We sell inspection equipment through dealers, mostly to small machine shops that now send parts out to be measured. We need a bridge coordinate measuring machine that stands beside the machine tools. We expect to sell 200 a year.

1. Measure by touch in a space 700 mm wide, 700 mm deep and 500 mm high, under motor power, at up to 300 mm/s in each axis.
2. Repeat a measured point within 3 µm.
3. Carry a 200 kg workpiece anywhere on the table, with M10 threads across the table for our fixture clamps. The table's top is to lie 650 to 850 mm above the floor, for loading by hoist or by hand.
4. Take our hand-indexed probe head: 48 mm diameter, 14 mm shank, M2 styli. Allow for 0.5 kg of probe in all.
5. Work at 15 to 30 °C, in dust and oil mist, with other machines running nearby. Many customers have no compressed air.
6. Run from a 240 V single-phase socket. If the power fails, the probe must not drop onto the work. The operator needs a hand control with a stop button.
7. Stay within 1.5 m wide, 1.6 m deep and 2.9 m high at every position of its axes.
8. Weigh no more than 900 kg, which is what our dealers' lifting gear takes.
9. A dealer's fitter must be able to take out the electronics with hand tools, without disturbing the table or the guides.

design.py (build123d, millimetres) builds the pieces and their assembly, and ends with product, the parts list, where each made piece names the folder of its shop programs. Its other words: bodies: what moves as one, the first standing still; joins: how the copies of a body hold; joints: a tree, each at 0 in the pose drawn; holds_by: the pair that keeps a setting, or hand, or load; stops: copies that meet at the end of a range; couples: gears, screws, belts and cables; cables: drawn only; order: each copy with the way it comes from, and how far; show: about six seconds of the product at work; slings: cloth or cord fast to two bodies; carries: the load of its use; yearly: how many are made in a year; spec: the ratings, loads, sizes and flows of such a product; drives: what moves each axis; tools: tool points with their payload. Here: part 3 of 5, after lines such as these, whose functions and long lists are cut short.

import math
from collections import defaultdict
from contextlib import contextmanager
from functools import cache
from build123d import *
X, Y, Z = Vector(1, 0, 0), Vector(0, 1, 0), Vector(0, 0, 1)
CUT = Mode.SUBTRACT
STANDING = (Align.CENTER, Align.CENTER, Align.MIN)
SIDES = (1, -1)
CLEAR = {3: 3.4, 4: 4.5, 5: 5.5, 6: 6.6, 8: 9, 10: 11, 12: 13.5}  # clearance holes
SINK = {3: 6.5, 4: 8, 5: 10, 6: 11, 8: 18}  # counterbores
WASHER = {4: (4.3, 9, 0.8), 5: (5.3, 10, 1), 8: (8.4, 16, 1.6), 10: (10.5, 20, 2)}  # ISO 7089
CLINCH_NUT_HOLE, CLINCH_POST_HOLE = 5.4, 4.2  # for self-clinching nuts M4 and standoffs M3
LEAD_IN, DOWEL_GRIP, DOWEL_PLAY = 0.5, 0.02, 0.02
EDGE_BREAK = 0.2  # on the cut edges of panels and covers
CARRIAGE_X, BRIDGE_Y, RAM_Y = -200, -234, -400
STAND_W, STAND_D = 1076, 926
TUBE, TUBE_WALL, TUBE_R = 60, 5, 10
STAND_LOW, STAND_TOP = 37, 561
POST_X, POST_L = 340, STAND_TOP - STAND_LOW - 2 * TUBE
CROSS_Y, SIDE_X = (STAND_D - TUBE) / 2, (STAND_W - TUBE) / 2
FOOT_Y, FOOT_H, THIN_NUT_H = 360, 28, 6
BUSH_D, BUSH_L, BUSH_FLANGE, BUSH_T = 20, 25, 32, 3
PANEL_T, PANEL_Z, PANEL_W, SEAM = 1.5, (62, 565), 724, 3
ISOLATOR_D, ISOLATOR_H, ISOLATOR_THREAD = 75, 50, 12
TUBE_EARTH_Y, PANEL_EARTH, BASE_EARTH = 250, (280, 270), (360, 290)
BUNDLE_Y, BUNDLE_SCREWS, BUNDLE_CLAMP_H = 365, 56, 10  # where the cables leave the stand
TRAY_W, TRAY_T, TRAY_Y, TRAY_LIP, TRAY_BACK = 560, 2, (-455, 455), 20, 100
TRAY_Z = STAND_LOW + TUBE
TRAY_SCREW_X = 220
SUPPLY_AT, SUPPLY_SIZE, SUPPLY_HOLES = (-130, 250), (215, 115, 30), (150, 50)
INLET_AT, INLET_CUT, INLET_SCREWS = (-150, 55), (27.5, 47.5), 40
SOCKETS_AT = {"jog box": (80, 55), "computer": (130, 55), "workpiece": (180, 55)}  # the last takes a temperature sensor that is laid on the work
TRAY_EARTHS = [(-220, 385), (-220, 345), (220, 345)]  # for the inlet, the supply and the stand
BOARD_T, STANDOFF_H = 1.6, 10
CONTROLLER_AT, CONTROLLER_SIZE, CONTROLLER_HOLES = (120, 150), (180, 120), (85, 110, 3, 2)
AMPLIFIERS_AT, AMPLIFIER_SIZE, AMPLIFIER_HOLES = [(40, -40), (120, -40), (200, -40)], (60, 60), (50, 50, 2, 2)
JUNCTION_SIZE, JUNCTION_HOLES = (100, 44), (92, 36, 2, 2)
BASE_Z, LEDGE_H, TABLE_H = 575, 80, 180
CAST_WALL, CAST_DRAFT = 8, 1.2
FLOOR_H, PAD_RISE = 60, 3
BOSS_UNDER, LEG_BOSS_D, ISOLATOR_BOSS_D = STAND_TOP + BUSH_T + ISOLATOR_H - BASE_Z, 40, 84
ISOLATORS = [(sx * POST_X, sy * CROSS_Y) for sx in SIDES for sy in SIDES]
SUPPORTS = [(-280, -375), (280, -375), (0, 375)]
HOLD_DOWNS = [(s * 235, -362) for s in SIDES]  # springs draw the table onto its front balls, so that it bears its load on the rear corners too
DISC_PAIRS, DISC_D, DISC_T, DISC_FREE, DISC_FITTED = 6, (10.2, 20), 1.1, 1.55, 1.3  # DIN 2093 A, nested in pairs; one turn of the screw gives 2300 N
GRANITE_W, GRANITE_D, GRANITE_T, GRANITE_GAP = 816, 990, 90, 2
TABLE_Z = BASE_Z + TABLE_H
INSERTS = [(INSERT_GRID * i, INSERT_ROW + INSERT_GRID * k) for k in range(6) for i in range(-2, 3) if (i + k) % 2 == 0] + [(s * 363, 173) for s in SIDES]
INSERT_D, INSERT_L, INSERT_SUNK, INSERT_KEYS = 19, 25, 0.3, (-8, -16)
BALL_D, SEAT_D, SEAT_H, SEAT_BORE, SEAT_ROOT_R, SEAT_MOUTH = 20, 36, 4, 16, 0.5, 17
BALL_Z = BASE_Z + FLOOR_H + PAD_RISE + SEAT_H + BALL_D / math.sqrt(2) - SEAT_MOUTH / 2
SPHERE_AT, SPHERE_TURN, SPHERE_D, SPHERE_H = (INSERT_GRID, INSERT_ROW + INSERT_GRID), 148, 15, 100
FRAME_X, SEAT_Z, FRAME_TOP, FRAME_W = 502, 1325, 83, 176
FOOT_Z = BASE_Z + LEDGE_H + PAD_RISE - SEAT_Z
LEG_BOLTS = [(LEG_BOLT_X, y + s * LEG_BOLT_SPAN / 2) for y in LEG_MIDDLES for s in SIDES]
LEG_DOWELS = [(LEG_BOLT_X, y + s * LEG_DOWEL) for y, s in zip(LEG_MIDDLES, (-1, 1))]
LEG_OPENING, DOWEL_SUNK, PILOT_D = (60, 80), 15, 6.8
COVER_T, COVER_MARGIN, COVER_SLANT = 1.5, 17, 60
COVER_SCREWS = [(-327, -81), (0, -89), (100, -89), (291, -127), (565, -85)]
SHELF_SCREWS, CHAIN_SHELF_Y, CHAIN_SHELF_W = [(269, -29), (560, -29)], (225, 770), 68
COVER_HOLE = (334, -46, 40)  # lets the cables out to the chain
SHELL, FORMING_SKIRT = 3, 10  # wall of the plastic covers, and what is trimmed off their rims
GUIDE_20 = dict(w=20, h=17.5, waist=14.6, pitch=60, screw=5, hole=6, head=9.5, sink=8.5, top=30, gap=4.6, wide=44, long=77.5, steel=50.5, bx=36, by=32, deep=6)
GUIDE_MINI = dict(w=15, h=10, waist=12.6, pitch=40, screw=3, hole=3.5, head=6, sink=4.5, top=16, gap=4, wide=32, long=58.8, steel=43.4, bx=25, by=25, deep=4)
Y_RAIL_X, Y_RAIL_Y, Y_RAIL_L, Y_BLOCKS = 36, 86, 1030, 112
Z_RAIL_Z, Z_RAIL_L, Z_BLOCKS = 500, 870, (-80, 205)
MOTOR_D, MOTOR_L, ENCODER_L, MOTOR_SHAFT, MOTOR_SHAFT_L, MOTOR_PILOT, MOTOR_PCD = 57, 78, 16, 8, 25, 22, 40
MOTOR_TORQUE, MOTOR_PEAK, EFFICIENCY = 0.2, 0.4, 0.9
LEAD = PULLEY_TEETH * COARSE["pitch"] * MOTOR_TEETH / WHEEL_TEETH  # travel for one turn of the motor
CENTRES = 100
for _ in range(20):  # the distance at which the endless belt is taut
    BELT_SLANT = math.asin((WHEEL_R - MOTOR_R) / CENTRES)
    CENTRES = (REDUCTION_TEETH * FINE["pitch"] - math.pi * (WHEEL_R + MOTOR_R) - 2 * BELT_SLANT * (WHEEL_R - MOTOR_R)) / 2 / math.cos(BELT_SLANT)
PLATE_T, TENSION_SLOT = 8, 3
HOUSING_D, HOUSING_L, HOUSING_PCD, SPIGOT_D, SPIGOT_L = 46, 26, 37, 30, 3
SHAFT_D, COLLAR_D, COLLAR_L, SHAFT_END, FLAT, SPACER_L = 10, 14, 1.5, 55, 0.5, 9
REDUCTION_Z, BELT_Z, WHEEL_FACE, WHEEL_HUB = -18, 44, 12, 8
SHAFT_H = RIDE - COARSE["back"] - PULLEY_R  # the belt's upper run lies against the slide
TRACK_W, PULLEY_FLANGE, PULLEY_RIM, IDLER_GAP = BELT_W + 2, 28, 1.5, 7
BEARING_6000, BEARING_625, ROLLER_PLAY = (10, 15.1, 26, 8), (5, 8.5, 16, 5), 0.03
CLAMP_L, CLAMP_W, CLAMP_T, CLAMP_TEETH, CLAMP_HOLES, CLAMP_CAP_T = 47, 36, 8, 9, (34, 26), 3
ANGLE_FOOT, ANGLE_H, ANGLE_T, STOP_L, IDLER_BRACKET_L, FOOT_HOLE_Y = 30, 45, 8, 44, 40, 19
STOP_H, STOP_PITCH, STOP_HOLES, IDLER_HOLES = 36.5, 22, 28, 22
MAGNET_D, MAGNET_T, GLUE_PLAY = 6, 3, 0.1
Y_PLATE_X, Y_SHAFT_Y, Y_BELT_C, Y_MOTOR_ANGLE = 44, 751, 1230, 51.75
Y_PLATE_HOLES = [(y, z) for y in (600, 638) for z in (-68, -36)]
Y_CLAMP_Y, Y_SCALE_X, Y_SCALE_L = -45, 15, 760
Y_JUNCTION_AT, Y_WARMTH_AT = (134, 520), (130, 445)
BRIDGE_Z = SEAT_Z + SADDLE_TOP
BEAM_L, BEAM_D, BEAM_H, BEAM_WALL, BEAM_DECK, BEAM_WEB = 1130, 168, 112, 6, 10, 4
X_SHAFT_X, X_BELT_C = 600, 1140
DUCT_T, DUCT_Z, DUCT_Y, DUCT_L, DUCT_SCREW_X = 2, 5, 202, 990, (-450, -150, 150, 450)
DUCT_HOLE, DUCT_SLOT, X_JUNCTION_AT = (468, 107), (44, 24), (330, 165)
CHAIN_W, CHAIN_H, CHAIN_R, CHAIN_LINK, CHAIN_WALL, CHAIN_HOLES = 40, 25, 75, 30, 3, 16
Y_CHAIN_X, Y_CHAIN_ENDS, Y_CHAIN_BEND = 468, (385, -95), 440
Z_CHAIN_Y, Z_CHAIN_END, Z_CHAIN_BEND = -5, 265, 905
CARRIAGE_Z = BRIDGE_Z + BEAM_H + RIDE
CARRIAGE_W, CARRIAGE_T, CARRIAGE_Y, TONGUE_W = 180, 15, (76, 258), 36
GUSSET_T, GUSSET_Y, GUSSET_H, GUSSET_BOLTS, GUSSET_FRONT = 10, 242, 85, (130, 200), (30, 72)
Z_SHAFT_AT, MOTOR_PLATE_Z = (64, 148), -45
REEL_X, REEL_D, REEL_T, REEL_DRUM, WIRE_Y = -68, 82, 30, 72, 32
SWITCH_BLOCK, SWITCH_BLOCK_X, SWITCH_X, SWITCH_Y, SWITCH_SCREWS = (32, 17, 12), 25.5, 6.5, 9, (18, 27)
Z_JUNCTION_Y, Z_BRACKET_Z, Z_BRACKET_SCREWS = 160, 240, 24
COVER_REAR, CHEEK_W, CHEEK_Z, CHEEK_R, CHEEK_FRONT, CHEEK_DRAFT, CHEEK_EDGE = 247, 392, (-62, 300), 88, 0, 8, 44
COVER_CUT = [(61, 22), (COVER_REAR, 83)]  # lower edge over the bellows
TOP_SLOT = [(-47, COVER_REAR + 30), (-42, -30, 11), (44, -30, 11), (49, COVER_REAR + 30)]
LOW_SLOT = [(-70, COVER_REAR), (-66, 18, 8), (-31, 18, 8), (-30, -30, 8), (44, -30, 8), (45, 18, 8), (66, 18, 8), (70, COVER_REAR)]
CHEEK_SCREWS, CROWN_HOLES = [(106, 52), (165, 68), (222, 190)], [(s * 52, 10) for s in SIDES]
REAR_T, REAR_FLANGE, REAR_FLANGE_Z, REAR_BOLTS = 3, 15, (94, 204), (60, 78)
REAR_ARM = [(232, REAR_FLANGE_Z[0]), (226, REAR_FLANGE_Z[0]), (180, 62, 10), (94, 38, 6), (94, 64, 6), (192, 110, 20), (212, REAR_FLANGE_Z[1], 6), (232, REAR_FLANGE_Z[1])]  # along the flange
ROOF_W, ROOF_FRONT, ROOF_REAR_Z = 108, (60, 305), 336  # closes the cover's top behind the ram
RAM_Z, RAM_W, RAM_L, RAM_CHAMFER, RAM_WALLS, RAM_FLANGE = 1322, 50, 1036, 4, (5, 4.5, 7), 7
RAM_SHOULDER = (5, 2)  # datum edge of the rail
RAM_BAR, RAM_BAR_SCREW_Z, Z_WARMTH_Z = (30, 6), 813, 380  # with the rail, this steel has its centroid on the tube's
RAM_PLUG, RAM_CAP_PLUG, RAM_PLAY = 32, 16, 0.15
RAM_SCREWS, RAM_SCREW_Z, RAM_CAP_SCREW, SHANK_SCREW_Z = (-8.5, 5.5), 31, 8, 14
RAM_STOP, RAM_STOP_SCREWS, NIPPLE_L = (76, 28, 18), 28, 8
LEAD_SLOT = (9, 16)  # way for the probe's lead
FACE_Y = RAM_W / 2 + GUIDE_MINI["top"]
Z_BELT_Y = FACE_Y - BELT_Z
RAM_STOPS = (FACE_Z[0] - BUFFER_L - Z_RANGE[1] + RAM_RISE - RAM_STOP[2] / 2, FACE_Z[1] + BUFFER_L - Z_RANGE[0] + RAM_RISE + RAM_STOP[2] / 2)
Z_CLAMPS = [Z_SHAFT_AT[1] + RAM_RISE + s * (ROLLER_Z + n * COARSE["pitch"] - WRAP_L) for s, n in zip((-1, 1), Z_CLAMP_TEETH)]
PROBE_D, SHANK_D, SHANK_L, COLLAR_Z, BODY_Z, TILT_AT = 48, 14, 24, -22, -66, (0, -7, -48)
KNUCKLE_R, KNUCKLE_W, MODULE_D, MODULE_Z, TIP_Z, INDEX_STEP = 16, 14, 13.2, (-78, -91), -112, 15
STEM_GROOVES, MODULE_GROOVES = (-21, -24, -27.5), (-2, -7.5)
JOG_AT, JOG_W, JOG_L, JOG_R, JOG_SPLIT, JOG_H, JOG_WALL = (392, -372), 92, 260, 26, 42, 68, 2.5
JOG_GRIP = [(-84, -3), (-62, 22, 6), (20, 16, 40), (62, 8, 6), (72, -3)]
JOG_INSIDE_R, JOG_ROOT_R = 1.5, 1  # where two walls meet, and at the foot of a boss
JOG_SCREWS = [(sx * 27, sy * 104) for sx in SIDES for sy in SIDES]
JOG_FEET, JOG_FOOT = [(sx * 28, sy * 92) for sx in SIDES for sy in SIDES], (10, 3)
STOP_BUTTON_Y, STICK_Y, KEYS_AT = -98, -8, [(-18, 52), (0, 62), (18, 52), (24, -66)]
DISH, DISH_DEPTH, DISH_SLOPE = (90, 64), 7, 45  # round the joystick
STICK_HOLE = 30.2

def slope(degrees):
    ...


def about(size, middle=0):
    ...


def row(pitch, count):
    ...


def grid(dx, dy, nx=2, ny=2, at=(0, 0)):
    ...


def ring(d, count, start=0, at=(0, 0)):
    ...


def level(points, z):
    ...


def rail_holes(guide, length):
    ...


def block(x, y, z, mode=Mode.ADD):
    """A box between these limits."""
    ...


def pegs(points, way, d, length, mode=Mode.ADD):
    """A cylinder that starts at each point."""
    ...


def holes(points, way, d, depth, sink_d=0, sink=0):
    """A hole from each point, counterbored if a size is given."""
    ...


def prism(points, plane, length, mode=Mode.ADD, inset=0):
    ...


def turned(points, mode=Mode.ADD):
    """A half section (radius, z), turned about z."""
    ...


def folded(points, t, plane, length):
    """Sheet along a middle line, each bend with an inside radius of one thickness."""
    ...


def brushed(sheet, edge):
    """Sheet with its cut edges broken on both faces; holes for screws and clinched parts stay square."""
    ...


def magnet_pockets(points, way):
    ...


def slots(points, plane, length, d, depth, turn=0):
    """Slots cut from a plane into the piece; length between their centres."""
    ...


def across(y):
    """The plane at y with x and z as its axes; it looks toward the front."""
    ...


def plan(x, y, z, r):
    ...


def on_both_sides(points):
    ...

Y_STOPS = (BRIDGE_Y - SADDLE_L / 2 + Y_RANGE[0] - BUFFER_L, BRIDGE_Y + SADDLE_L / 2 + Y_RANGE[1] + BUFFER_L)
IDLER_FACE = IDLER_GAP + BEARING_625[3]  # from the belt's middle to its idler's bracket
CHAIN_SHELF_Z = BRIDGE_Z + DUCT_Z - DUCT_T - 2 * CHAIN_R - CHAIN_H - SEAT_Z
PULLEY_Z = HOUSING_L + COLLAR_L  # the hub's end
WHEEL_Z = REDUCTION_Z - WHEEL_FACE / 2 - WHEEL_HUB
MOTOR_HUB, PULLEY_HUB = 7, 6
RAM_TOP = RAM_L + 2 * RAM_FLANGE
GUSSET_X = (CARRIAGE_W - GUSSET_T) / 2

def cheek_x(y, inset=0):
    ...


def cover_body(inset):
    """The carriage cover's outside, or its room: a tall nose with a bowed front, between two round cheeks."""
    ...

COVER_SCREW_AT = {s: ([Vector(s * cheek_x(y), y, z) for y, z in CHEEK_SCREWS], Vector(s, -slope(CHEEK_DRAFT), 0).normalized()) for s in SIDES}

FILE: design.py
COVER_SIDE_CUT = [(COVER_CUT[0][0], -200), (*COVER_CUT[0], 12), (COVER_REAR + 30, COVER_CUT[1][1] + 10), (COVER_REAR + 30, -200)]


def make_carriage_cover():
    with BuildPart() as part:
        add(cover_body(0))
        split(bisect_by=across(COVER_REAR))
        add(cover_body(SHELL), mode=CUT)
        prism(COVER_SIDE_CUT, Plane.YZ.offset(-CHEEK_W), 2 * CHEEK_W, CUT)  # ways for beam, ram and chain; all run out at the rear
        prism(TOP_SLOT, Plane.XY.offset(200), 200, CUT)
        prism(LOW_SLOT, Plane.XY.offset(-200), 150, CUT)
        holes(level(CROWN_HOLES, 200), Z, 5, 200)
        for points, way in COVER_SCREW_AT.values():
            holes([p + way for p in points], -way, 5, SHELL + 2)
    return part.part


def make_rear_plate(edge=EDGE_BREAK):
    """Closes the cover's back and the slot in its top, and carries it on two flanges."""
    t, y, tip = REAR_T, GUSSET_Y + REAR_T / 2, GUSSET_Y - REAR_FLANGE
    x, wide, narrow = cheek_x(GUSSET_Y, SHELL) - 10, cheek_x(y, SHELL + t / 2), cheek_x(tip, SHELL + t / 2)
    low, high, ear = COVER_CUT[1][1] + 3, CHEEK_Z[1] - 8, CARRIAGE_W / 2 - 0.5
    half = [(ear, REAR_BOLTS[0] - 8, 3), (ear, low, 3), (x, low), (x, CHEEK_Z[1] - CHEEK_R + 22, 20), (x - 50, high, 50), (104, high, 6), (84, high + 34, 30)]
    with BuildPart() as part:
        prism(half + [(-p[0], *p[1:]) for p in half[::-1]], across(GUSSET_Y + t), t)
        folded([(-narrow, tip), (-wide, y), (wide, y), (narrow, tip)], t, Plane.XY.offset(REAR_FLANGE_Z[0]), REAR_FLANGE_Z[1] - REAR_FLANGE_Z[0])
        for s, (_, way) in COVER_SCREW_AT.items():
            prism(REAR_ARM, Plane((s * cheek_x(0, SHELL + t / 2), 0, 0), x_dir=s * Z.cross(way), z_dir=s * way).offset(-t / 2), t)
        folded([(y, high), (y, ROOF_REAR_Z), ROOF_FRONT], t, Plane.YZ.offset(-ROOF_W / 2), ROOF_W)
        roof = Vector(0, *ROOF_FRONT) - Vector(0, y, ROOF_REAR_Z)
        with BuildSketch(Plane((0, *ROOF_FRONT), x_dir=X, z_dir=roof.cross(X))):  # way for the chain
            RectangleRounded(CHAIN_W + 6, 2 * (Z_CHAIN_Y + 2 * CHAIN_R + CHAIN_H - ROOF_FRONT[0]), 4)
        extrude(amount=t, both=True, mode=CUT)
        holes([(s * GUSSET_X, GUSSET_Y, z) for s in SIDES for z in REAR_BOLTS], Y, CLEAR[4], t)
        for points, way in COVER_SCREW_AT.values():
            holes(points, -way, CLINCH_NUT_HOLE, SHELL + t + 1)
    return brushed(part.part, edge)


# ---------------------------------------------------------------- ram and probe
def ram_section():
    """Outline and hollow of the extrusion, in x and y."""
    h, c, (side, front, rear) = RAM_W / 2, RAM_CHAMFER, RAM_WALLS
    a, b, d = h - side, front - h, h - rear
    return ([(c - h, -h), (h - c, -h), (h, c - h), (h, h - 1), (h - 1, h), (1 - h, h), (-h, h - 1), (-h, c - h)],
            [(1 - a, b), (a - 1, b), (a, b + 1), (a, d - 1), (a - 1, d), (1 - a, d), (-a, d - 1), (-a, b + 1)])


RAM_SCREW_AT = [(y, RAM_SCREW_Z) for y in RAM_SCREWS] + [(y, RAM_TOP - RAM_FLANGE - RAM_CAP_SCREW) for y in RAM_SCREWS]
RAM_CLAMP_HOLES = [p for z in Z_CLAMPS for p in grid(CLAMP_HOLES[1], CLAMP_HOLES[0], at=(Z_BELT_Y, z))]
RAM_SHOULDER_X = (-GUIDE_MINI["w"] / 2 - RAM_SHOULDER[0], -GUIDE_MINI["w"] / 2)
RAM_BAR_Y = RAM_WALLS[1] - RAM_W / 2
LEAD_EXIT_Z = RAM_FLANGE + 5


def make_ram():
    outside, hollow = ram_section()
    h, start = RAM_W / 2, Plane.XY.offset(RAM_FLANGE)
    with BuildPart() as part:
        prism(outside, start, RAM_L)
        prism(hollow, start, RAM_L, CUT)
        block(RAM_SHOULDER_X, (h, h + RAM_SHOULDER[1]), about(Z_RAIL_L, Z_RAIL_Z))
        holes([(0, h, Z_RAIL_Z + z) for z in rail_holes(GUIDE_MINI, Z_RAIL_L)], -Y, 3, RAM_WALLS[2])
        holes([(x, h, z) for x in about(RAM_STOP_SCREWS) for z in RAM_STOPS], -Y, 5, RAM_WALLS[2])
        holes([(sum(LEAD_SLOT) / 2, h, LEAD_EXIT_Z)], -Y, 6, RAM_WALLS[2])
        holes([(h, y, z) for y, z in RAM_CLAMP_HOLES], -X, 4, RAM_WALLS[0])
        holes([(0, -h, SHANK_SCREW_Z)], Y, CLEAR[5], RAM_WALLS[1])
        with Locations(*(Plane((-h, y, z), z_dir=-X) for y, z in RAM_SCREW_AT)):
            CounterSinkHole(CLEAR[3] / 2, 3.7, RAM_WALLS[0], 90)
        with Locations(Plane((0, -h, RAM_BAR_SCREW_Z), z_dir=-Y)):
            CounterSinkHole(CLEAR[4] / 2, 4.8, RAM_WALLS[1], 90)
    return part.part


def make_ram_bar():
    """Steel opposite the rail and as long, so that warmth doesn't bow the ram; its bonded face lies on y = 0."""
    with BuildPart() as part:
        block(about(RAM_BAR[0]), (0, RAM_BAR[1]), about(Z_RAIL_L, Z_RAIL_Z))
        holes([(0, 0, z) for z in (RAM_BAR_SCREW_Z, Z_WARMTH_Z)], Y, 4, RAM_BAR[1])
    return part.part


def ram_end(plug):
    """A flange of the ram's outline under z = 0, with a plug that enters the ram."""
    outside, _ = ram_section()
    a, (side, front, rear) = RAM_W / 2 - RAM_PLAY, RAM_WALLS
    with BuildPart() as part:
        prism(outside, Plane.XY.offset(-RAM_FLANGE), RAM_FLANGE)
        extrude(plan((side - RAM_W / 2, a - side), (front - a, a - rear), 0, 3), plug)
    return part.part


def make_ram_foot():
    with BuildPart() as part:
        add(ram_end(RAM_PLUG))
        holes([(0, 0, -RAM_FLANGE)], Z, SHANK_D, RAM_FLANGE + RAM_PLUG)  # takes the head's 14 mm shank
        slots([(sum(LEAD_SLOT) / 2, RAM_W / 2 - 6)], Plane.XY.offset(RAM_PLUG), 14, LEAD_SLOT[1] - LEAD_SLOT[0] + 1.5, RAM_PLUG, 90)
        holes([(0, -RAM_W / 2, SHANK_SCREW_Z - RAM_FLANGE)], Y, 5, RAM_W / 2)
        holes([(-RAM_W / 2, y, RAM_SCREW_Z - RAM_FLANGE) for y in RAM_SCREWS], X, 3, 15)
    return part.part


RAM_TONGUE_Y = Z_CHAIN_Y + CHAIN_H / 2


def make_ram_cap():
    """Plugs the top of the ram, with a tongue above it for the chain; y runs to the rear."""
    with BuildPart() as part:
        add(ram_end(RAM_CAP_PLUG))
        mirror(about=Plane.XY, mode=Mode.REPLACE)
        block(about(CHAIN_W), (RAM_TONGUE_Y, RAM_TONGUE_Y + 7), (RAM_FLANGE, RAM_FLANGE + CHAIN_LINK - 4))
        holes([(0, Z_CHAIN_Y - 2, -RAM_CAP_PLUG)], Z, 10, RAM_CAP_PLUG + RAM_FLANGE)
        holes([(x, RAM_TONGUE_Y, RAM_FLANGE + CHAIN_LINK / 2) for x in about(CHAIN_HOLES)], Y, 4, 7)
        holes([(-RAM_W / 2, y, -RAM_CAP_SCREW) for y in RAM_SCREWS], X, 3, 15)
    return part.part


WIRE_X = REEL_X + REEL_DRUM / 2
RAM_MAGNETS = {s: (-SWITCH_BLOCK_X - SWITCH_X, s * RAM_STOP[2] / 2, FACE_Y - SWITCH_Y - RAM_W / 2) for s in SIDES}


def make_ram_stop():
    """Meets a buffer, works a limit switch, and takes the reel's wire; z runs to the rear from the ram."""
    length, depth, height = RAM_STOP
    with BuildPart() as part:
        block(about(length), about(height), (0, depth))
        holes([(x, 0, depth) for x in about(RAM_STOP_SCREWS)], -Z, CLEAR[5], depth, SINK[5], 9)
        holes([(-WIRE_X, -height / 2, WIRE_Y - RAM_W / 2)], Y, 2.5, height)
        for s, point in RAM_MAGNETS.items():
            magnet_pockets([point], -s * Y)
    return part.part


def make_head_mount():
    r = PROBE_D / 2
    with BuildPart() as part:
        turned([(0, SHANK_L), (SHANK_D / 2 - 1, SHANK_L), (SHANK_D / 2 - 0.02, SHANK_L - 1), (SHANK_D / 2 - 0.02, 0), (r - 3, 0), (r - 3, -2.5), (r - 1.5, -2.5), (r, -4), (r, COLLAR_Z + 0.5), (r - 0.5, COLLAR_Z),
                (8, COLLAR_Z), (8, COLLAR_Z - 4), (11, COLLAR_Z - 4), (11, COLLAR_Z - 7), (0, COLLAR_Z - 7)])
        pegs([(0, r - 3, -13)], Y, 15, 8)  # socket
        holes([(0, r + 5, -13)], -Y, 8, 6)
        holes([(0, -r, -13)], Y, 5, 2)
    return part.part


def make_head_lamp():
    with BuildPart() as part:
        Cylinder(2.5, 5, align=STANDING)
        fillet(part.edges().group_by(Axis.Z)[-1], 2)
    return part.part


def make_probe_plug():
    with BuildPart() as part:
        turned([(0, -6), (4, -6), (4, 0), (5.5, 0), (5.5, 10), (4.5, 11), (4.5, 17), (3, 24), (0, 24)])
    return part.part


def make_head_body():
    r, top, (_, y, z) = PROBE_D / 2, COLLAR_Z - 0.05, TILT_AT
    with BuildPart() as part:
        turned([(8.05, top), (r - 0.5, top), (r, top - 0.5), (r, BODY_Z, 17), (0, BODY_Z), (0, COLLAR_Z - 7.05), (11.05, COLLAR_Z - 7.05), (11.05, COLLAR_Z - 3.95), (8.05, COLLAR_Z - 3.95)])
        turned([(r - 0.3, top - 7), (r, top - 7), (r, top - 7.5), (r - 0.3, top - 7.5)], CUT)
        with Locations((0, 0, top - 4)), PolarLocations(r, 360 // INDEX_STEP):  # ticks of the swivel's scale
            Box(0.6, 0.5, 4, mode=CUT)
        pegs([(-KNUCKLE_W / 2 - 0.05, y, z)], X, 2 * KNUCKLE_R + 1, KNUCKLE_W + 0.1, CUT)
        block(about(KNUCKLE_W + 0.1), (-r, y + KNUCKLE_W / 2), (BODY_Z, z + KNUCKLE_W / 2), CUT)
        holes([(-12, y, z)], X, 6.1, 24)
    return part.part


def ring_grooves(heights):
    r = MODULE_D / 2
    for z in heights:
        turned([(r - 0.3, z), (r, z), (r, z - 0.5), (r - 0.3, z - 0.5)], CUT)


def make_head_knuckle():
    """The origin lies on the tilt axis."""
    with BuildPart() as part:
        pegs([(-KNUCKLE_W / 2, 0, 0)], X, 2 * KNUCKLE_R, KNUCKLE_W)
        pegs([(-11.9, 0, 0)], X, 6, 23.8)
        pegs([(0, 0, 0)], -Z, MODULE_D, TILT_AT[2] - MODULE_Z[0])
        ring_grooves(STEM_GROOVES)
    return part.part


def make_probe_module():
    r, length = MODULE_D / 2, MODULE_Z[0] - MODULE_Z[1]
    with BuildPart() as part:
        turned([(0, 0), (r - 0.5, 0), (r, -0.5), (r, 4 - length), (r - 1.5, -length), (0, -length)])
        ring_grooves(MODULE_GROOVES)
        holes([(0, 0, -length)], Z, 2, 4)  # M2 for the stylus
    return part.part

def make_stylus():
    length = MODULE_Z[1] - TIP_Z
    with BuildPart() as part:
        turned([(0, 3), (1, 3), (1, 0), (1.5, 0), (1.5, -5), (0.7, -8), (0.7, 0.7 - length), (0, 0.7 - length)])
    return part.part


def make_stylus_ball():
    with BuildPart() as part:
        Sphere(1)
        split(bisect_by=Plane.XY.offset(0.7), keep=Keep.BOTTOM)
    return part.part


# ---------------------------------------------------------------- jog box
def jog_body(top, inset=0):
    """Outside or room of the upper or lower shell; the parting lies on z = 0."""
    height, taper = (JOG_H - JOG_SPLIT, 8) if top else (-JOG_SPLIT, 6)
    edge_r = JOG_INSIDE_R + JOG_WALL - inset
    with BuildPart() as part:
        extrude(plan(about(JOG_W - 2 * inset), about(JOG_L - 2 * inset), 0, JOG_R - inset), math.copysign(abs(height) - inset, height), taper=taper)
        fillet(part.edges().group_by(Axis.Z)[-top], 7 - inset)
        if top:
            with BuildPart(mode=CUT) as dish:
                with BuildSketch(Plane.XY.offset(height - DISH_DEPTH - inset)), Locations((0, STICK_Y)):
                    SlotOverall(*(size - 2 * DISH_DEPTH * slope(DISH_SLOPE) + 2 * inset * slope(45 - DISH_SLOPE / 2) for size in DISH), rotation=90)
                extrude(amount=DISH_DEPTH + 1, taper=-DISH_SLOPE)
                fillet(dish.edges().group_by(Axis.Z)[0], JOG_INSIDE_R + inset)
        else:  # the hand's grip
            prism([(y, z - JOG_SPLIT, *r) for y, z, *r in JOG_GRIP], Plane.YZ.offset(-JOG_W), 2 * JOG_W, CUT, -inset)
        fillet(part.edges(Select.NEW), edge_r)
    return part.part


def cones(points, way, d, length, mode=Mode.ADD, draft=1):
    """A boss or pit with draft that starts at each point."""
    with Locations(*(Plane(p, z_dir=way) for p in points)):
        Cone(d / 2, d / 2 - length * slope(draft), length, align=STANDING, mode=mode)


JOG_TOP, JOG_CABLE_D = JOG_H - JOG_SPLIT, 8


def jog_outside(top):
    with BuildPart() as part:
        add(jog_body(top))
        if top:
            extrude(plan(about(56), (78, 114), JOG_TOP, 8), -0.6, mode=CUT)
        else:
            cones(level(JOG_SCREWS, -JOG_SPLIT), Z, 8, JOG_SPLIT - JOG_WALL, CUT)
    return part.part


def make_jog_top():
    with BuildPart() as part:
        add(jog_outside(True))
        with BuildPart(mode=CUT) as room:
            add(jog_body(True, JOG_WALL))
            cones(level(JOG_SCREWS, JOG_TOP - 1), -Z, 6.5, JOG_TOP - 1, CUT)
            fillet(room.edges(Select.NEW).group_by(Axis.Z)[-1], JOG_ROOT_R)
        cones(level(JOG_SCREWS, 0), Z, 2.45, JOG_TOP - JOG_WALL, CUT, 0.5)
        for points, d in (([(0, STOP_BUTTON_Y)], 16.2), ([(0, STICK_Y)], STICK_HOLE), (KEYS_AT, 12.2)):
            holes(level(points, JOG_TOP), -Z, d, DISH_DEPTH + JOG_WALL)
        holes([(0, JOG_L / 2, 0)], -Y, JOG_CABLE_D, 5)
    return part.part


def make_jog_bottom():
    with BuildPart() as part:
        add(jog_outside(False))
        with BuildPart(mode=CUT) as room:
            add(jog_body(False, JOG_WALL))
            cones(level(JOG_SCREWS, 1 - JOG_SPLIT), Z, 12.5, JOG_SPLIT - 1, CUT)
            fillet(room.edges(Select.NEW).group_by(Axis.Z)[0], JOG_ROOT_R)
        holes(level(JOG_SCREWS, 0), -Z, 3.2, JOG_WALL)
        holes([(0, JOG_L / 2, 0)], -Y, JOG_CABLE_D, 5)
    return part.part


def lathed(points):
    with BuildPart() as part:
        turned(points)
    return part.part


def make_stop_button():
    return lathed([(0, -34), (7.5, -34), (7.5, -9.5), (8, -9.5), (8, 0), (10, 0), (10, 5), (6.5, 5), (6.5, 13), (15, 13), (15, 27, 7), (0, 27)])


def make_stop_ring():
    return lathed([(8.1, 0), (22.5, 0), (22.5, 1), (8.1, 1)])


def make_joystick():
    return lathed([(0, -26), (14, -26), (14, -10), (15, -10), (15, 0), (22, 0), (22, 2), (13, 5), (6, 10), (5, 14), (11, 22, 6), (11, 40, 7), (0, 40)])


def make_jog_key():
    return lathed([(0, -18), (5.5, -18), (5.5, -10), (6, -10), (6, 0), (7.5, 0), (7, 2), (4.5, 2), (4.5, 4.5, 1.5), (0, 4.5)])


def make_rubber_foot():
    d, height = JOG_FOOT
    return lathed([(0, -height), (d / 2, -height, 1), (d / 2, 0), (0, 0)])


def make_grommet():
    return lathed([(1.5, -RAM_WALLS[2]), (3, -RAM_WALLS[2]), (3, 0), (4.5, 0), (4.5, 2, 1), (1.5, 2)])


def sheet_grommet(length, width, lip, flange):
    """For a hole or slot in sheet, which lies under z = 0."""
    with BuildPart() as part:
        for z, height, grown, mode in ((0, 2, flange, Mode.ADD), (-TRAY_T, TRAY_T, 0, Mode.ADD), (-TRAY_T - 2, 2, flange, Mode.ADD), (-TRAY_T - 2, TRAY_T + 4, -lip, CUT)):
            with BuildSketch(Plane.XY.offset(z)):
                SlotOverall(length + 2 * grown, width + 2 * grown) if length > width else Circle(width / 2 + grown)
            extrude(amount=height, mode=mode)
    return part.part


def make_bundle_clamp():
    with BuildPart() as part:
        block(about(BUNDLE_SCREWS + 10), about(12), (0, BUNDLE_CLAMP_H))
        block(about(BUNDLE_SCREWS - 10), about(12), (0, 6.2), CUT)
        holes([(x, 0, 0) for x in about(BUNDLE_SCREWS)], Z, CLEAR[4], BUNDLE_CLAMP_H)
    return part.part


def make_cable_sleeve():
    r = JOG_CABLE_D / 2
    return lathed([(2.5, -6), (6, -6), (6, -3.6), (r, -3.6), (r, 0), (6, 0), (3.5, 22), (2.5, 22)])


# ---------------------------------------------------------------- standard parts
def socket_screw(kind, d, length):
    """ISO 4762, ISO 7380, ISO 10642 or ISO 4026; the shank points to -z."""
    r, tip = d / 2, min(0.12 * d, 0.6)
    shank = [(0, -length), (r - tip, -length), (r, tip - length)]
    head = {3: 5.5, 4: 7, 5: 8.5, 6: 10, 8: 13, 10: 16, 12: 18}[d] / 2
    key = {3: 2.5, 4: 3, 5: 4, 6: 5, 8: 6, 10: 8, 12: 10}[d] * {"Cap screw": 1, "Button screw": 0.8, "Sunk screw": 0.8, "Set screw": 0.6}[kind]
    top = {"Cap screw": [(r, 0), (head, 0), (head, 0.9 * d), (head - 0.1 * d, d), (0, d)],
           "Button screw": [(r, 0), (0.95 * d, 0), (0.95 * d, 0.08 * d), (0.8 * d, 0.3 * d), (0.45 * d, 0.55 * d), (0, 0.55 * d)],
           "Sunk screw": [(r, -0.62 * d), (1.12 * d, 0), (0, 0)],
           "Set screw": [(r, 0), (0, 0)]}[kind]
    with BuildPart() as part:
        turned(shank + top)
        with BuildSketch(Plane.XY.offset(top[-1][1])):
            RegularPolygon(key / 2, 6, major_radius=False)
        extrude(amount=-0.45 * d, mode=CUT)
    return part.part


def hexagon_screw(d, length):
    """ISO 4017; the shank points to -z."""
    flats, head = {4: (7, 2.8)}[d]
    with BuildPart() as part:
        with BuildSketch():
            RegularPolygon(flats / 2, 6, major_radius=False)
        extrude(amount=head)
        pegs([(0, 0, 0)], -Z, d, length)
        chamfer(part.edges().group_by(Axis.Z)[0], LEAD_IN)
    return part.part


def make_lock_nut():
    with BuildPart() as part:
        with BuildSketch():
            RegularPolygon(5.5 / 2, 6, major_radius=False)
        extrude(amount=2.4)
        pegs([(0, 0, 0)], Z, 5, 4)
        holes([(0, 0, 0)], Z, 3, 4)
    return part.part


def make_clinch_nut():
    return lathed([(2, -0.9), (CLINCH_NUT_HOLE / 2, -0.9), (CLINCH_NUT_HOLE / 2, 0), (3.95, 0), (3.95, 2), (2, 2)])


def make_clinch_stud():
    return lathed([(0, 0), (2, 0), (2, 7.5), (1.5, 8), (0, 8)])


def make_magnet():
    return lathed([(0, 0), (MAGNET_D / 2, 0), (MAGNET_D / 2, MAGNET_T), (0, MAGNET_T)])


def make_disc_spring():
    """As it is fitted."""
    (inner, outer), cone = DISC_D, DISC_FITTED - DISC_T
    return lathed([(outer / 2, 0), (outer / 2, DISC_T), (inner / 2, DISC_FITTED), (inner / 2, cone)])


def make_tapping_screw():
    return lathed([(0, -13), (0.3, -13), (1.45, -10.7), (1.45, 0), (2.75, 0), (2.75, 1.4), (1.8, 2.4), (0, 2.4)])


def dowel(d, length):
    c = d / 10
    return lathed([(0, 0), (d / 2 - c, 0), (d / 2, c), (d / 2, length - c), (d / 2 - c, length), (0, length)])


def sleeve(bore, d, length):
    return lathed([(bore / 2, 0), (d / 2, 0), (d / 2, length), (bore / 2, length)])


def hexagon(bore, flats, height, stud=0):
    with BuildPart() as part:
        with BuildSketch():
            RegularPolygon(flats / 2, 6, major_radius=False)
        extrude(amount=height)
        holes([(0, 0, height)], -Z, bore, 7 if stud else height)
        if stud:
            pegs([(0, 0, 0)], -Z, bore, stud)
    return part.part


def make_ball():
    with BuildPart() as part:
        Sphere(BALL_D / 2)
    return part.part


def make_levelling_foot():
    with BuildPart() as part:
        turned([(0, -FOOT_H), (25, -FOOT_H), (25, 4 - FOOT_H), (11, -11), (6, -11), (6, 50), (0, 50)])
        with BuildSketch():
            RegularPolygon(8.5, 6, major_radius=False)
        extrude(amount=-7)
    return part.part


def make_isolator():
    r = ISOLATOR_D / 2
    return lathed([(0, -37), (6, -37), (6, 0), (r, 0), (r, 3), (r - 2, ISOLATOR_H / 2), (r, ISOLATOR_H - 3), (r, ISOLATOR_H), (6, ISOLATOR_H), (6, ISOLATOR_H - ISOLATOR_THREAD), (0, ISOLATOR_H - ISOLATOR_THREAD)])


def make_power_supply():
    length, width, height = SUPPLY_SIZE
    with BuildPart() as part:
        Box(length, width, height, align=STANDING)
        block((length / 2 - 17, length / 2), about(width), (16, height), CUT)
        pegs([(length / 2 - 8, y, 16) for y in row(9.5, 9)], Z, 6, 3)
        holes([(-45, 0, height)], -Z, 60, 2)
        holes(level(grid(*SUPPLY_HOLES), 0), Z, 4, 5)
    return part.part


def make_mains_inlet():
    with BuildPart() as part:
        block(about(31), about(51.5), (0, 3))
        block(about(50), about(12), (0, 3))
        block(about(INLET_CUT[0] - 0.4), about(INLET_CUT[1] - 0.4), (-24, 0))
        block(about(24), about(16, -13.5), (-14, 3), CUT)  # IEC 60320 C14
        block(about(19), about(12, 15), (3, 6))
        for x in row(7, 3):
            block(about(4.8, x), about(0.8), (-32, -24))
            block(about(2, x), about(4, -13.5), (-14, -1))
        with Locations(*((x, 0, 3) for x in about(INLET_SCREWS))):
            CounterSinkHole(CLEAR[3] / 2, 3.4, 3, 90)
    return part.part


def make_panel_socket():
    return lathed([(0, -14), (8, -14), (8, 0), (10, 0), (10, 3), (7.5, 3), (7.5, 14), (6, 14), (6, 4), (0, 4)])


def make_jog_plug():
    return lathed([(0, 4), (6, 4), (6, 14), (7.5, 14), (7.5, 38), (4, 52), (0, 52)])


def make_toothed_washer():
    with BuildPart() as part:
        Cylinder(4, 0.5, align=STANDING)
        Hole(2.15)
        with PolarLocations(4, 11):
            Box(2, 0.6, 2, mode=CUT)
    return part.part


def make_earth_lug():
    with BuildPart() as part:
        Cylinder(4, 0.8, align=STANDING)
        block((0, 16), about(4), (0, 0.8))
        block((8, 16), about(4), (0, 4))
        holes([(0, 0, 0)], Z, 4.3, 0.8)
    return part.part


# ---------------------------------------------------------------- where each copy stands, in the order of assembly
PLACES, BODIES, JOINS, ORDER = defaultdict(list), defaultdict(list, frame=[]), [], [[]]
CAP, BUTTON, SUNK, SET, HEXAGON = "Cap screw", "Button screw", "Sunk screw", "Set screw", "Hexagon screw"


def listed(vector):
    return [round(v, 3) + 0.0 for v in vector]


def at(origin, points, z=Z, x=None):
    """Places at points of a part that stands at origin, with their z and x as given there."""
    return [origin * Plane(p, x_dir=x, z_dir=z).location for p in points]


def stand(piece, body, places):
    """Gives more copies of a piece their places, and returns their names."""
    names = [f"{piece}-{len(PLACES[piece]) + k + 1}" for k in range(len(places))]
    PLACES[piece] += places
    BODIES[body] += names
    return names


def step(names, way, travel, then=(), **words):
    """One step of the order; then are further moves, where the first doesn't lead out."""
    moves = {"path": [listed(move) for move in (Vector(way) * travel, *then)]} if then else {"from": listed(way), "travel": travel}
    ORDER[-1].append({"put": names, **moves, **words} if ORDER[-1] else {"put": names})


def put(piece, body, places, travel=0, way=None, **words):
    """Copies go in from the way given, or each along its own z."""
    names, steps = stand(piece, body, places), defaultdict(list)
    for name, place in zip(names, places):
        steps[tuple(listed(way or place.z_axis.direction))].append(name)
    for way, some in steps.items():
        step(some, way, travel, **words)
    return names


def screw(kind, d, length, body, origin, points, way=Z, room=10, **words):
    """Screws at points of a part, with their heads toward way. Every thread without a lock nut gets medium locking compound."""
    return put(f"{kind} M{d}x{length}", body, at(origin, points, way), length + room, **words)


def washers(d, body, origin, points, way=Z):
    """Lays washers, and returns the points on top of them."""
    put(f"Washer M{d}", body, at(origin, points, way), 10)
    return [Vector(p) + way * WASHER[d][2] for p in points]


def set_screws(d, length, body, origin, shaft_d, z):
    """One on the shaft's flat, and one square to it."""
    for way, seat in ((X, shaft_d / 2 - FLAT), (Y, shaft_d / 2)):
        screw(SET, d, length, body, origin, [way * (seat + length) + Z * z], way)


def lay(piece, body, places, how):
    """Belts and chains are laid in by hand."""
    names = stand(piece, body, places)
    ORDER[-1].append({"put": names, "in_place": how})
    return names


def join(how, names, others):
    """Each of the names with its fellow among the others, or with the only one."""
    JOINS.extend([name, other, how] for name, other in zip(names, others * len(names)))


@contextmanager
def bench(group, way, travel, then=()):
    """What is built aside, and then put in as one."""
    ORDER.append([])
    yield
    steps = ORDER.pop()
    ORDER[0].append({"group": group, "steps": steps})
    step([f"@{group}"], way, travel, then)


def clinch_posts(sheet, body, origin, pattern):
    join("press", put("Clinch standoff", body, at(origin, level(grid(*pattern), -TRAY_T)), 20, -Z), sheet)


def clinched(piece, body, place, way, travel, nuts):
    """A piece of sheet goes in, with its nuts pressed in beforehand."""
    with bench(f"{piece.lower()} {len(PLACES[piece]) + 1}", way, travel):
        sheet = put(piece, body, [place])
        join("press", put("Clinch nut", body, nuts, 10), sheet)
    return sheet


def earth_point(place, t, sheet=None):
    """A ring terminal on a toothed washer, on bare metal of thickness t: under a screw, or under the nut of a stud that is pressed into sheet."""
    if sheet:
        join("press", put("Clinch stud", "frame", [place * Pos(0, 0, -t)], 15, -place.z_axis.direction), sheet)
    put("Toothed washer", "frame", [place], 15)
    put("Earth lug", "frame", [place * Pos(0, 0, 0.5)], 15)
    if sheet:
        put("Nut M4", "frame", [place * Pos(0, 0, 1.3)], 15)
    else:
        screw(CAP, 4, max(6, t), "frame", place, [(0, 0, 1.3)])


def magnets(body, host, origin, points, way):
    """Each works a limit switch; they lie flush, facing way."""
    join("glue", put("Magnet", body, at(origin, [Vector(p) - way * MAGNET_T for p in points], way), 10), host)


def limit_switch(body, place, wall):
    """Screwed in until it opens 2 mm before the buffer is met, and locked."""
    put("Limit switch", body, [place], 25)
    put("Thin nut M8", body, [place * Rot(180, 0, 0) * Pos(0, 0, wall)], 12)


def board_on_posts(piece, body, origin, pattern, screwed=False):
    points = grid(*pattern)
    if screwed:
        put("Standoff", body, at(origin, level(points, 0)), 20)
    put(piece, body, [origin * Pos(0, 0, STANDOFF_H)], 40)
    screw(CAP, 3, 6, body, origin, level(points, STANDOFF_H + BOARD_T))


def guide_way(name, guide, length, screw_length, origin, blocks, body, slide):
    """A rail with its blocks, which are pushed aside for the screws that they hide."""
    sliders = stand(f"{name} block", slide, at(origin, [(x, 0, 0) for x in blocks], Z, X))
    step(stand(f"{name} rail", body, [origin]) + sliders, origin.z_axis.direction, 120)
    hidden = [x for x in rail_holes(guide, length) if any(abs(x - b) < (guide["long"] + guide["head"]) / 2 for b in blocks)]
    shift = listed(origin.x_axis.direction * (guide["long"] + guide["head"] + 2) * (3 if blocks[1] - blocks[0] < 2 * guide["long"] else 1))
    seat = guide["h"] - guide["sink"]
    screw(CAP, guide["screw"], screw_length, body, origin, [(x, 0, seat) for x in rail_holes(guide, length) if x not in hidden])
    screw(CAP, guide["screw"], screw_length, body, origin, [(x, 0, seat) for x in hidden], aside={block: shift for block in sliders})


def ball_bearing(size, number, place, inner_body, outer_body, way):
    step(stand(f"Inner ring {number}", inner_body, [place]) + stand(f"Outer ring {number}", outer_body, [place]), way, size[3] + 20)


HINGES, COUPLES, DRIVES = [], [], []


def hinge(name, body, place):
    HINGES.append({"name": name, "type": "hinge", "on": body, "moves": name, "at": listed(place.position), "axis": listed(place.z_axis.direction)})


def spindle(axis, body, unit, turn, plate_t, shaft, spacers):
    """Housing, shaft and both pulleys of a drive; unit has x along the long belt, and the motor lies at turn from there."""
    moving, out, seat, wheel = f"{axis} shaft", unit.z_axis.direction, unit * Rot(0, 0, turn), WHEEL_Z - (spacers - 1) * SPACER_L
    with bench(f"{axis} spindle", out, 90):
        put("Bearing housing", body, [seat])
        ball_bearing(BEARING_6000, 6000, unit * Pos(0, 0, HOUSING_L - BEARING_6000[3]), moving, body, out)
        ball_bearing(BEARING_6000, 6000, unit * Pos(0, 0, -SPIGOT_L), moving, body, -out)
        put(shaft, moving, [unit], 110)
        put("Drive pulley", moving, [unit * Pos(0, 0, PULLEY_Z)], 30)
        set_screws(4, 5, moving, unit, SHAFT_D, PULLEY_Z + PULLEY_HUB / 2)
    screw(BUTTON, 4, plate_t + 8 if plate_t == PLATE_T else 25, body, seat, level(ring(HOUSING_PCD, 3), -plate_t), -Z)
    for k in range(spacers):
        put("Shaft spacer", moving, [unit * Pos(0, 0, -SPIGOT_L - (k + 1) * SPACER_L)], 80, -out)
    put("Reduction wheel", moving, [unit * Pos(0, 0, wheel)], 70, -out)
    set_screws(4, 5, moving, unit, SHAFT_D, wheel + WHEEL_HUB / 2)
    hinge(moving, body, unit)


MOTOR_TURN = 9  # brings the motor pulley's grooves to the belt's teeth


def motor(axis, body, face):
    """A motor whose flange lies at face, with its pulley."""
    moving, rotor = f"{axis} motor", face * Rot(0, 0, MOTOR_TURN)
    with bench(f"{axis} motor", face.z_axis.direction, 60):
        parts = stand("Motor stator", body, [face]) + stand("Motor rotor", moving, [rotor])
        step(parts, Z, 0)
        put("Motor pulley", moving, at(rotor, [(0, 0, -4)], -Z, X), 30)
        set_screws(3, 4, moving, rotor * Rot(180, 0, 0), MOTOR_SHAFT, 4 + MOTOR_HUB / 2)
    screw(HEXAGON, 4, 16, body, face, washers(4, body, face, level(ring(MOTOR_PCD, 4, 45), -PLATE_T), -Z), -Z)  # a spanner reaches them under the belt
    force = math.tau / LEAD * 1000 * EFFICIENCY
    DRIVES.append({"joint": axis, "by": parts, "rated": round(MOTOR_TORQUE * force), "peak": round(MOTOR_PEAK * force), "speed": 300, "brake": axis == "z"})


def last(piece):
    return f"{piece}-{len(PLACES[piece])}"


def reduction(axis, body, place):
    belt, = lay("Reduction belt", body, [place], "wound")
    hinge(f"{axis} motor", body, place * Pos(CENTRES, 0, 0))
    COUPLES.append({"follows": f"{axis} motor", "drive": f"{axis} shaft", "between": [last("Motor pulley"), last("Reduction wheel")], "belt": belt})


def idler(name, wheel, body, foot, spacer, height, screw_length):
    """A roller or pulley on two bearings, held by one screw on its spacer."""
    place, out, width = foot * Pos(0, 0, height), foot.z_axis.direction, BEARING_625[3]
    put(spacer, body, [foot], 20)
    with bench(name, out, 40):
        roller = put(wheel, name, [place])
        for z in (0, width):
            ball_bearing(BEARING_625, 625, place * Pos(0, 0, z), body, name, out)
            join("glue", [last("Outer ring 625")], roller)  # retaining compound, since the outer ring turns under the belt's pull
    screw(CAP, 5, screw_length, body, place, [(0, 0, 2 * width)])
    hinge(name, body, place)


def belt_drive(axis, body, unit, turn, centres, plate_holes, way):
    """The drive of a level axis on its plate, and the idler at the other end."""
    seat, far = unit * Rot(0, 0, turn), unit * Pos(centres, 0, BELT_Z + IDLER_FACE)
    bracket = far * Pos(0, SHAFT_H, 0) * Rot(90, 0, 0)
    with bench(f"{axis} drive", way, 150):
        put(f"{axis.upper()} drive plate", body, [unit * Rot(0, 0, 180)])
        spindle(axis, body, unit, turn, PLATE_T, "Drive shaft", 1)
        motor(axis, body, seat * Pos(CENTRES, 0, 0))
        reduction(axis, body, seat * Pos(0, 0, REDUCTION_Z))
    screw(CAP, 5, 20 if axis == "y" else 16, body, Location(), plate_holes, way, room=120)
    with bench(f"{axis} idler bracket", Z, 150):
        put("Idler bracket", body, [bracket])
        idler(f"{axis} idler", "Idler pulley", body, far * Rot(180, 0, 0), "Idler spacer", IDLER_GAP, 25)
    screw(CAP, 5, 20, body, bracket, washers(5, body, bracket, [(x, FOOT_HOLE_Y, ANGLE_T) for x in about(IDLER_HOLES)]))
    COUPLES.append({"follows": f"{axis} idler", "drive": f"{axis} shaft", "between": [last("Idler pulley"), last("Drive pulley")], "belt": f"{axis.upper()} belt-1"})


def end_stops(body, places):
    put("End stop", body, places, 120)
    for place in places:
        screw(CAP, 5, 20, body, place, [(x, FOOT_HOLE_Y, ANGLE_T) for x in about(STOP_HOLES)])
        limit_switch(body, *at(place, [(STOP_PITCH / 2, 0, STOP_H)], -Y), ANGLE_T)
        put("Buffer", body, at(place, [(-STOP_PITCH / 2, 0, STOP_H)], -Y), 15)


def warmth_sensor(body, place):
    put("Temperature sensor", body, [place], 20)
    screw(CAP, 4, 10, body, place, [(0, 0, 5)])


def belt_clamp(body, place, wall, length, *way_out):
    """It is slipped between the belt's runs, teeth up, and drawn against the slide by screws from above."""
    put("Belt clamp", body, [place], 4, -Z, then=way_out)
    screw(CAP, 4, length, body, place, level(grid(*CLAMP_HOLES), wall))


def spot(origin, *point):
    return (origin * Pos(*point)).position


FLOOR, BASE, TABLE, TRAY = Location(), Pos(0, 0, BASE_Z), Pos(0, 0, TABLE_Z), Pos(0, 0, TRAY_Z)
RIGHT, LEFT = Pos(FRAME_X, 0, SEAT_Z), Pos(-FRAME_X, 0, SEAT_Z)
BRIDGE, CARRIAGE, RAM = Pos(0, BRIDGE_Y, BRIDGE_Z), Pos(CARRIAGE_X, RAM_Y, CARRIAGE_Z), Pos(CARRIAGE_X, RAM_Y, RAM_Z)
FACE, = at(CARRIAGE, [(0, FACE_Y, 0)], -Y, X)
Y_UNIT, = at(RIGHT, [(Y_PLATE_X, Y_SHAFT_Y, SHAFT_H)], X, -Y)
X_UNIT, = at(BRIDGE, [(X_SHAFT_X, BEAM_D / 2, BEAM_H + SHAFT_H)], -Y, -X)
Z_UNIT = FACE * Pos(*Z_SHAFT_AT)
CONTROLLER, AMPLIFIERS = TRAY * Pos(*CONTROLLER_AT, TRAY_T), [TRAY * Pos(*p, TRAY_T) for p in AMPLIFIERS_AT]
JUNCTIONS = {"frame": RIGHT * Pos(*Y_JUNCTION_AT) * Rot(0, 0, 180 - 90), "bridge": BRIDGE * Pos(*X_JUNCTION_AT, DUCT_Z) * Rot(0, 0, 180),
             "carriage": CARRIAGE * Pos(0, Z_JUNCTION_Y, CARRIAGE_T)}
JOG = TABLE * Pos(*JOG_AT, JOG_FOOT[1] + JOG_SPLIT)
SPHERE_POST = TABLE * Pos(*SPHERE_AT) * Rot(0, 0, SPHERE_TURN)
STAND_INSIDE = SIDE_X - TUBE / 2
BUNDLE, = at(FLOOR, [(STAND_INSIDE, BUNDLE_Y, STAND_TOP - TUBE / 2)], -X, Y)
CORNERS = [(sx, sy) for sx in SIDES for sy in SIDES]


def build_stand():
    rings = []
    for z in (STAND_LOW + TUBE / 2, STAND_TOP - TUBE / 2):
        if rings:
            posts = put("Post", "frame", [p for sx, sy in CORNERS for p in at(FLOOR, [(sx * POST_X, sy * CROSS_Y, (STAND_LOW + STAND_TOP) / 2)], -sx * X, Z)], 60, Z)
        cross = put("Cross tube", "frame", [Pos(0, s * CROSS_Y, z) * Rot(0, 0, 90 + 90 * s) for s in SIDES], 80, Z)
        side = put("Side tube", "frame", [Pos(s * SIDE_X, 0, z) * Rot(0, 0, 90 * s) for s in SIDES], 80, Z)
        join("weld", cross * 2, side + side[::-1])
        rings.append((cross, side))
    for cross, _ in rings:
        join("weld", posts, cross)
    join("weld", put("Weld bush", "frame", at(FLOOR, level(ISOLATORS, STAND_TOP)), 40), rings[1][0])
    feet = [(sx * SIDE_X, sy * FOOT_Y) for sy, sx in CORNERS]
    join("weld", put("Weld bush", "frame", at(FLOOR, level(feet, STAND_LOW), -Z), 40), rings[0][1])
    for s in SIDES:
        panel = put("Side panel", "frame", [Pos(s * STAND_W / 2, 0, PANEL_Z[0]) * Rot(0, 0, 90 - 90 * s)], 200, s * X)
        join("weld", rings[1][0], panel)  # hangs from the upper tubes, and so takes none of the posts' load
    put("Thin nut M12", "frame", at(FLOOR, level(feet, STAND_LOW - BUSH_T), -Z), 20)
    put("Levelling foot", "frame", at(FLOOR, level(feet, STAND_LOW - BUSH_T - THIN_NUT_H)), 60, -Z)
    put("Isolator", "frame", at(FLOOR, level(ISOLATORS, STAND_TOP + BUSH_T)), 50)


def build_electronics():
    with bench("electronics", Z, 20, [-1000 * Y]):
        tray = put("Tray", "frame", [TRAY])
        clinch_posts(tray, "frame", CONTROLLER, CONTROLLER_HOLES)
        for place in AMPLIFIERS:
            clinch_posts(tray, "frame", place, AMPLIFIER_HOLES)
        for point in TRAY_EARTHS:
            earth_point(TRAY * Pos(*point, TRAY_T), TRAY_T, tray)
        put("Power supply", "frame", [TRAY * Pos(*SUPPLY_AT, TRAY_T)], 40)
        screw(BUTTON, 4, 6, "frame", TRAY, level(grid(*SUPPLY_HOLES, at=SUPPLY_AT), 0), -Z)
        board_on_posts("Controller board", "frame", CONTROLLER, CONTROLLER_HOLES)
        for place in AMPLIFIERS:
            board_on_posts("Amplifier board", "frame", place, AMPLIFIER_HOLES)
        inlet = at(TRAY, [(INLET_AT[0], TRAY_Y[1], INLET_AT[1])], Y, -X)
        put("Mains inlet", "frame", inlet, 40)
        screw(SUNK, 3, 10, "frame", inlet[0], [(x, 0, 3) for x in about(INLET_SCREWS)])
        put("Lock nut", "frame", at(inlet[0], [(x, 0, -TRAY_T) for x in about(INLET_SCREWS)], -Z), 15)
        put("Panel socket", "frame", at(TRAY, [(x, TRAY_Y[1], z) for x, z in SOCKETS_AT.values()], Y), 20)
        put("Panel nut M16", "frame", at(TRAY, [(x, TRAY_Y[1] - TRAY_T, z) for x, z in SOCKETS_AT.values()], -Y), 20)
    for s in SIDES:
        screw(BUTTON, 5, 8, "frame", TRAY, [(x, s * CROSS_Y, TRAY_T) for x in about(2 * TRAY_SCREW_X)], room=TRAY_BACK + 20, then=[s * 100 * Y])
    for sx, sy, z in ((1, 1, STAND_LOW), (-1, 1, STAND_LOW), (1, -1, STAND_LOW), (1, 1, STAND_TOP - TUBE)):  # for tray, rear panel, front panel and base
        earth_point(*at(FLOOR, [(sx * STAND_INSIDE, sy * TUBE_EARTH_Y, z + TUBE / 2)], -sx * X, Z), TUBE_WALL)
    put("Bundle clamp", "frame", [BUNDLE], 20)
    screw(CAP, 4, 16, "frame", BUNDLE, [(x, 0, BUNDLE_CLAMP_H) for x in about(BUNDLE_SCREWS)])


def build_base():
    with bench("base", Z, 100):
        base = put("Base", "frame", [BASE])
        earth_point(*at(BASE, [(*BASE_EARTH, FLOOR_H - CAST_WALL)], -Z, X), CAST_WALL)
    screw(CAP, 12, 35, "frame", BASE, level(ISOLATORS, FLOOR_H + PAD_RISE))
    for s, side, piece in zip(SIDES, (RIGHT, LEFT), ("Right frame", "Left frame")):
        with bench(piece.lower(), Z, 150):
            frame = put(piece, "frame", [side])
            join("press", put("Dowel 10x30", "frame", at(side, [(s * x, y, FOOT_Z + DOWEL_SUNK) for x, y in LEG_DOWELS], -Z), 30), frame)
    screw(CAP, 12, 45, "frame", BASE, level(on_both_sides(LEG_BOLTS), FLOOR_H), -Z)
    seats = put("Ball seat", "frame", at(BASE, level(SUPPORTS, FLOOR_H + PAD_RISE)), 130)
    balls = put("Support ball", "frame", at(FLOOR, level(SUPPORTS, BALL_Z)), 130)
    middle = sum((Vector(p) for p in SUPPORTS), Vector()) / 3
    with bench("table", Z, 800):
        granite = put("Granite", "frame", [TABLE])
        join("glue", put("Table insert", "frame", at(TABLE, level(INSERTS, -INSERT_SUNK)) + at(TABLE, level(HOLD_DOWNS, INSERT_SUNK - GRANITE_T), -Z), 30), granite)
        vees = put("Vee block", "frame", [at(TABLE, [(*p, -GRANITE_T)], -Z, middle - Vector(p))[0] for p in SUPPORTS], 20)
    join("glue", seats, base)
    join("glue", vees, granite)
    join("rests", balls, seats)
    join("rests", vees, balls)
    pair, out = DISC_FITTED + DISC_T, [-300 * Y]  # they go in through the stand's open front
    stack = BOSS_UNDER - DISC_PAIRS * pair
    for k in range(DISC_PAIRS):  # pairs in series, each disc drawn from DISC_FREE to DISC_FITTED
        for nested in (0, DISC_T):
            put("Disc spring", "frame", at(BASE, level(HOLD_DOWNS, BOSS_UNDER - k * pair - (k % 2) * DISC_FITTED - nested), Z if k % 2 else -Z), 200, -Z, then=out)
    put("Washer M10", "frame", at(BASE, level(HOLD_DOWNS, stack), -Z), 200, then=out)
    screw(CAP, 10, 80, "frame", BASE, level(HOLD_DOWNS, stack - WASHER[10][2]), -Z, room=120, then=out)


def build_ways():
    join("glue", put("Y scale", "frame", at(RIGHT, [(Y_SCALE_X, Y_RAIL_Y, 0)], Z, Y), 100), ["Right frame-1"])
    for s, side in zip(SIDES, (RIGHT, LEFT)):
        guide_way("Y", GUIDE_20, Y_RAIL_L, 20, *at(side, [(s * Y_RAIL_X, Y_RAIL_Y, 0)], Z, Y), about(2 * Y_BLOCKS, BRIDGE_Y - Y_RAIL_Y), "frame", "bridge")
    end_stops("frame", [RIGHT * Pos(Y_RAIL_X, y) * Rot(0, 0, a) for y, a in zip(Y_STOPS, (180, 0))])
    belt_drive("y", "frame", Y_UNIT, Y_MOTOR_ANGLE, Y_BELT_C, [spot(RIGHT, Y_PLATE_X - PLATE_T, y, z) for y, z in Y_PLATE_HOLES], -X)
    board_on_posts("Junction board", "frame", JUNCTIONS["frame"], JUNCTION_HOLES, screwed=True)
    warmth_sensor("frame", RIGHT * Pos(*Y_WARMTH_AT))
    for s, side, name in zip(SIDES, (RIGHT, LEFT), ("Right", "Left")):
        put(f"{name} way cover", "frame", [side], 250, (-s * X - Y).normalized())
        screw(BUTTON, 4, 8, "frame", side, [(-s * COVER_T, y, z) for y, z in COVER_SCREWS], -s * X)
    shelf = clinched("Chain shelf", "frame", RIGHT, -X, 30, at(RIGHT, [(Y_CHAIN_X - FRAME_X + x, Y_CHAIN_ENDS[0], CHAIN_SHELF_Z - TRAY_T) for x in about(CHAIN_HOLES)], -Z))
    join("snap", put("Shelf grommet", "frame", at(RIGHT, [(-COVER_T - TRAY_T, *COVER_HOLE[:2])], -X), 15), shelf)
    screw(BUTTON, 4, 10, "frame", RIGHT, [(-COVER_T - TRAY_T, y, z) for y, z in SHELF_SCREWS], -X)
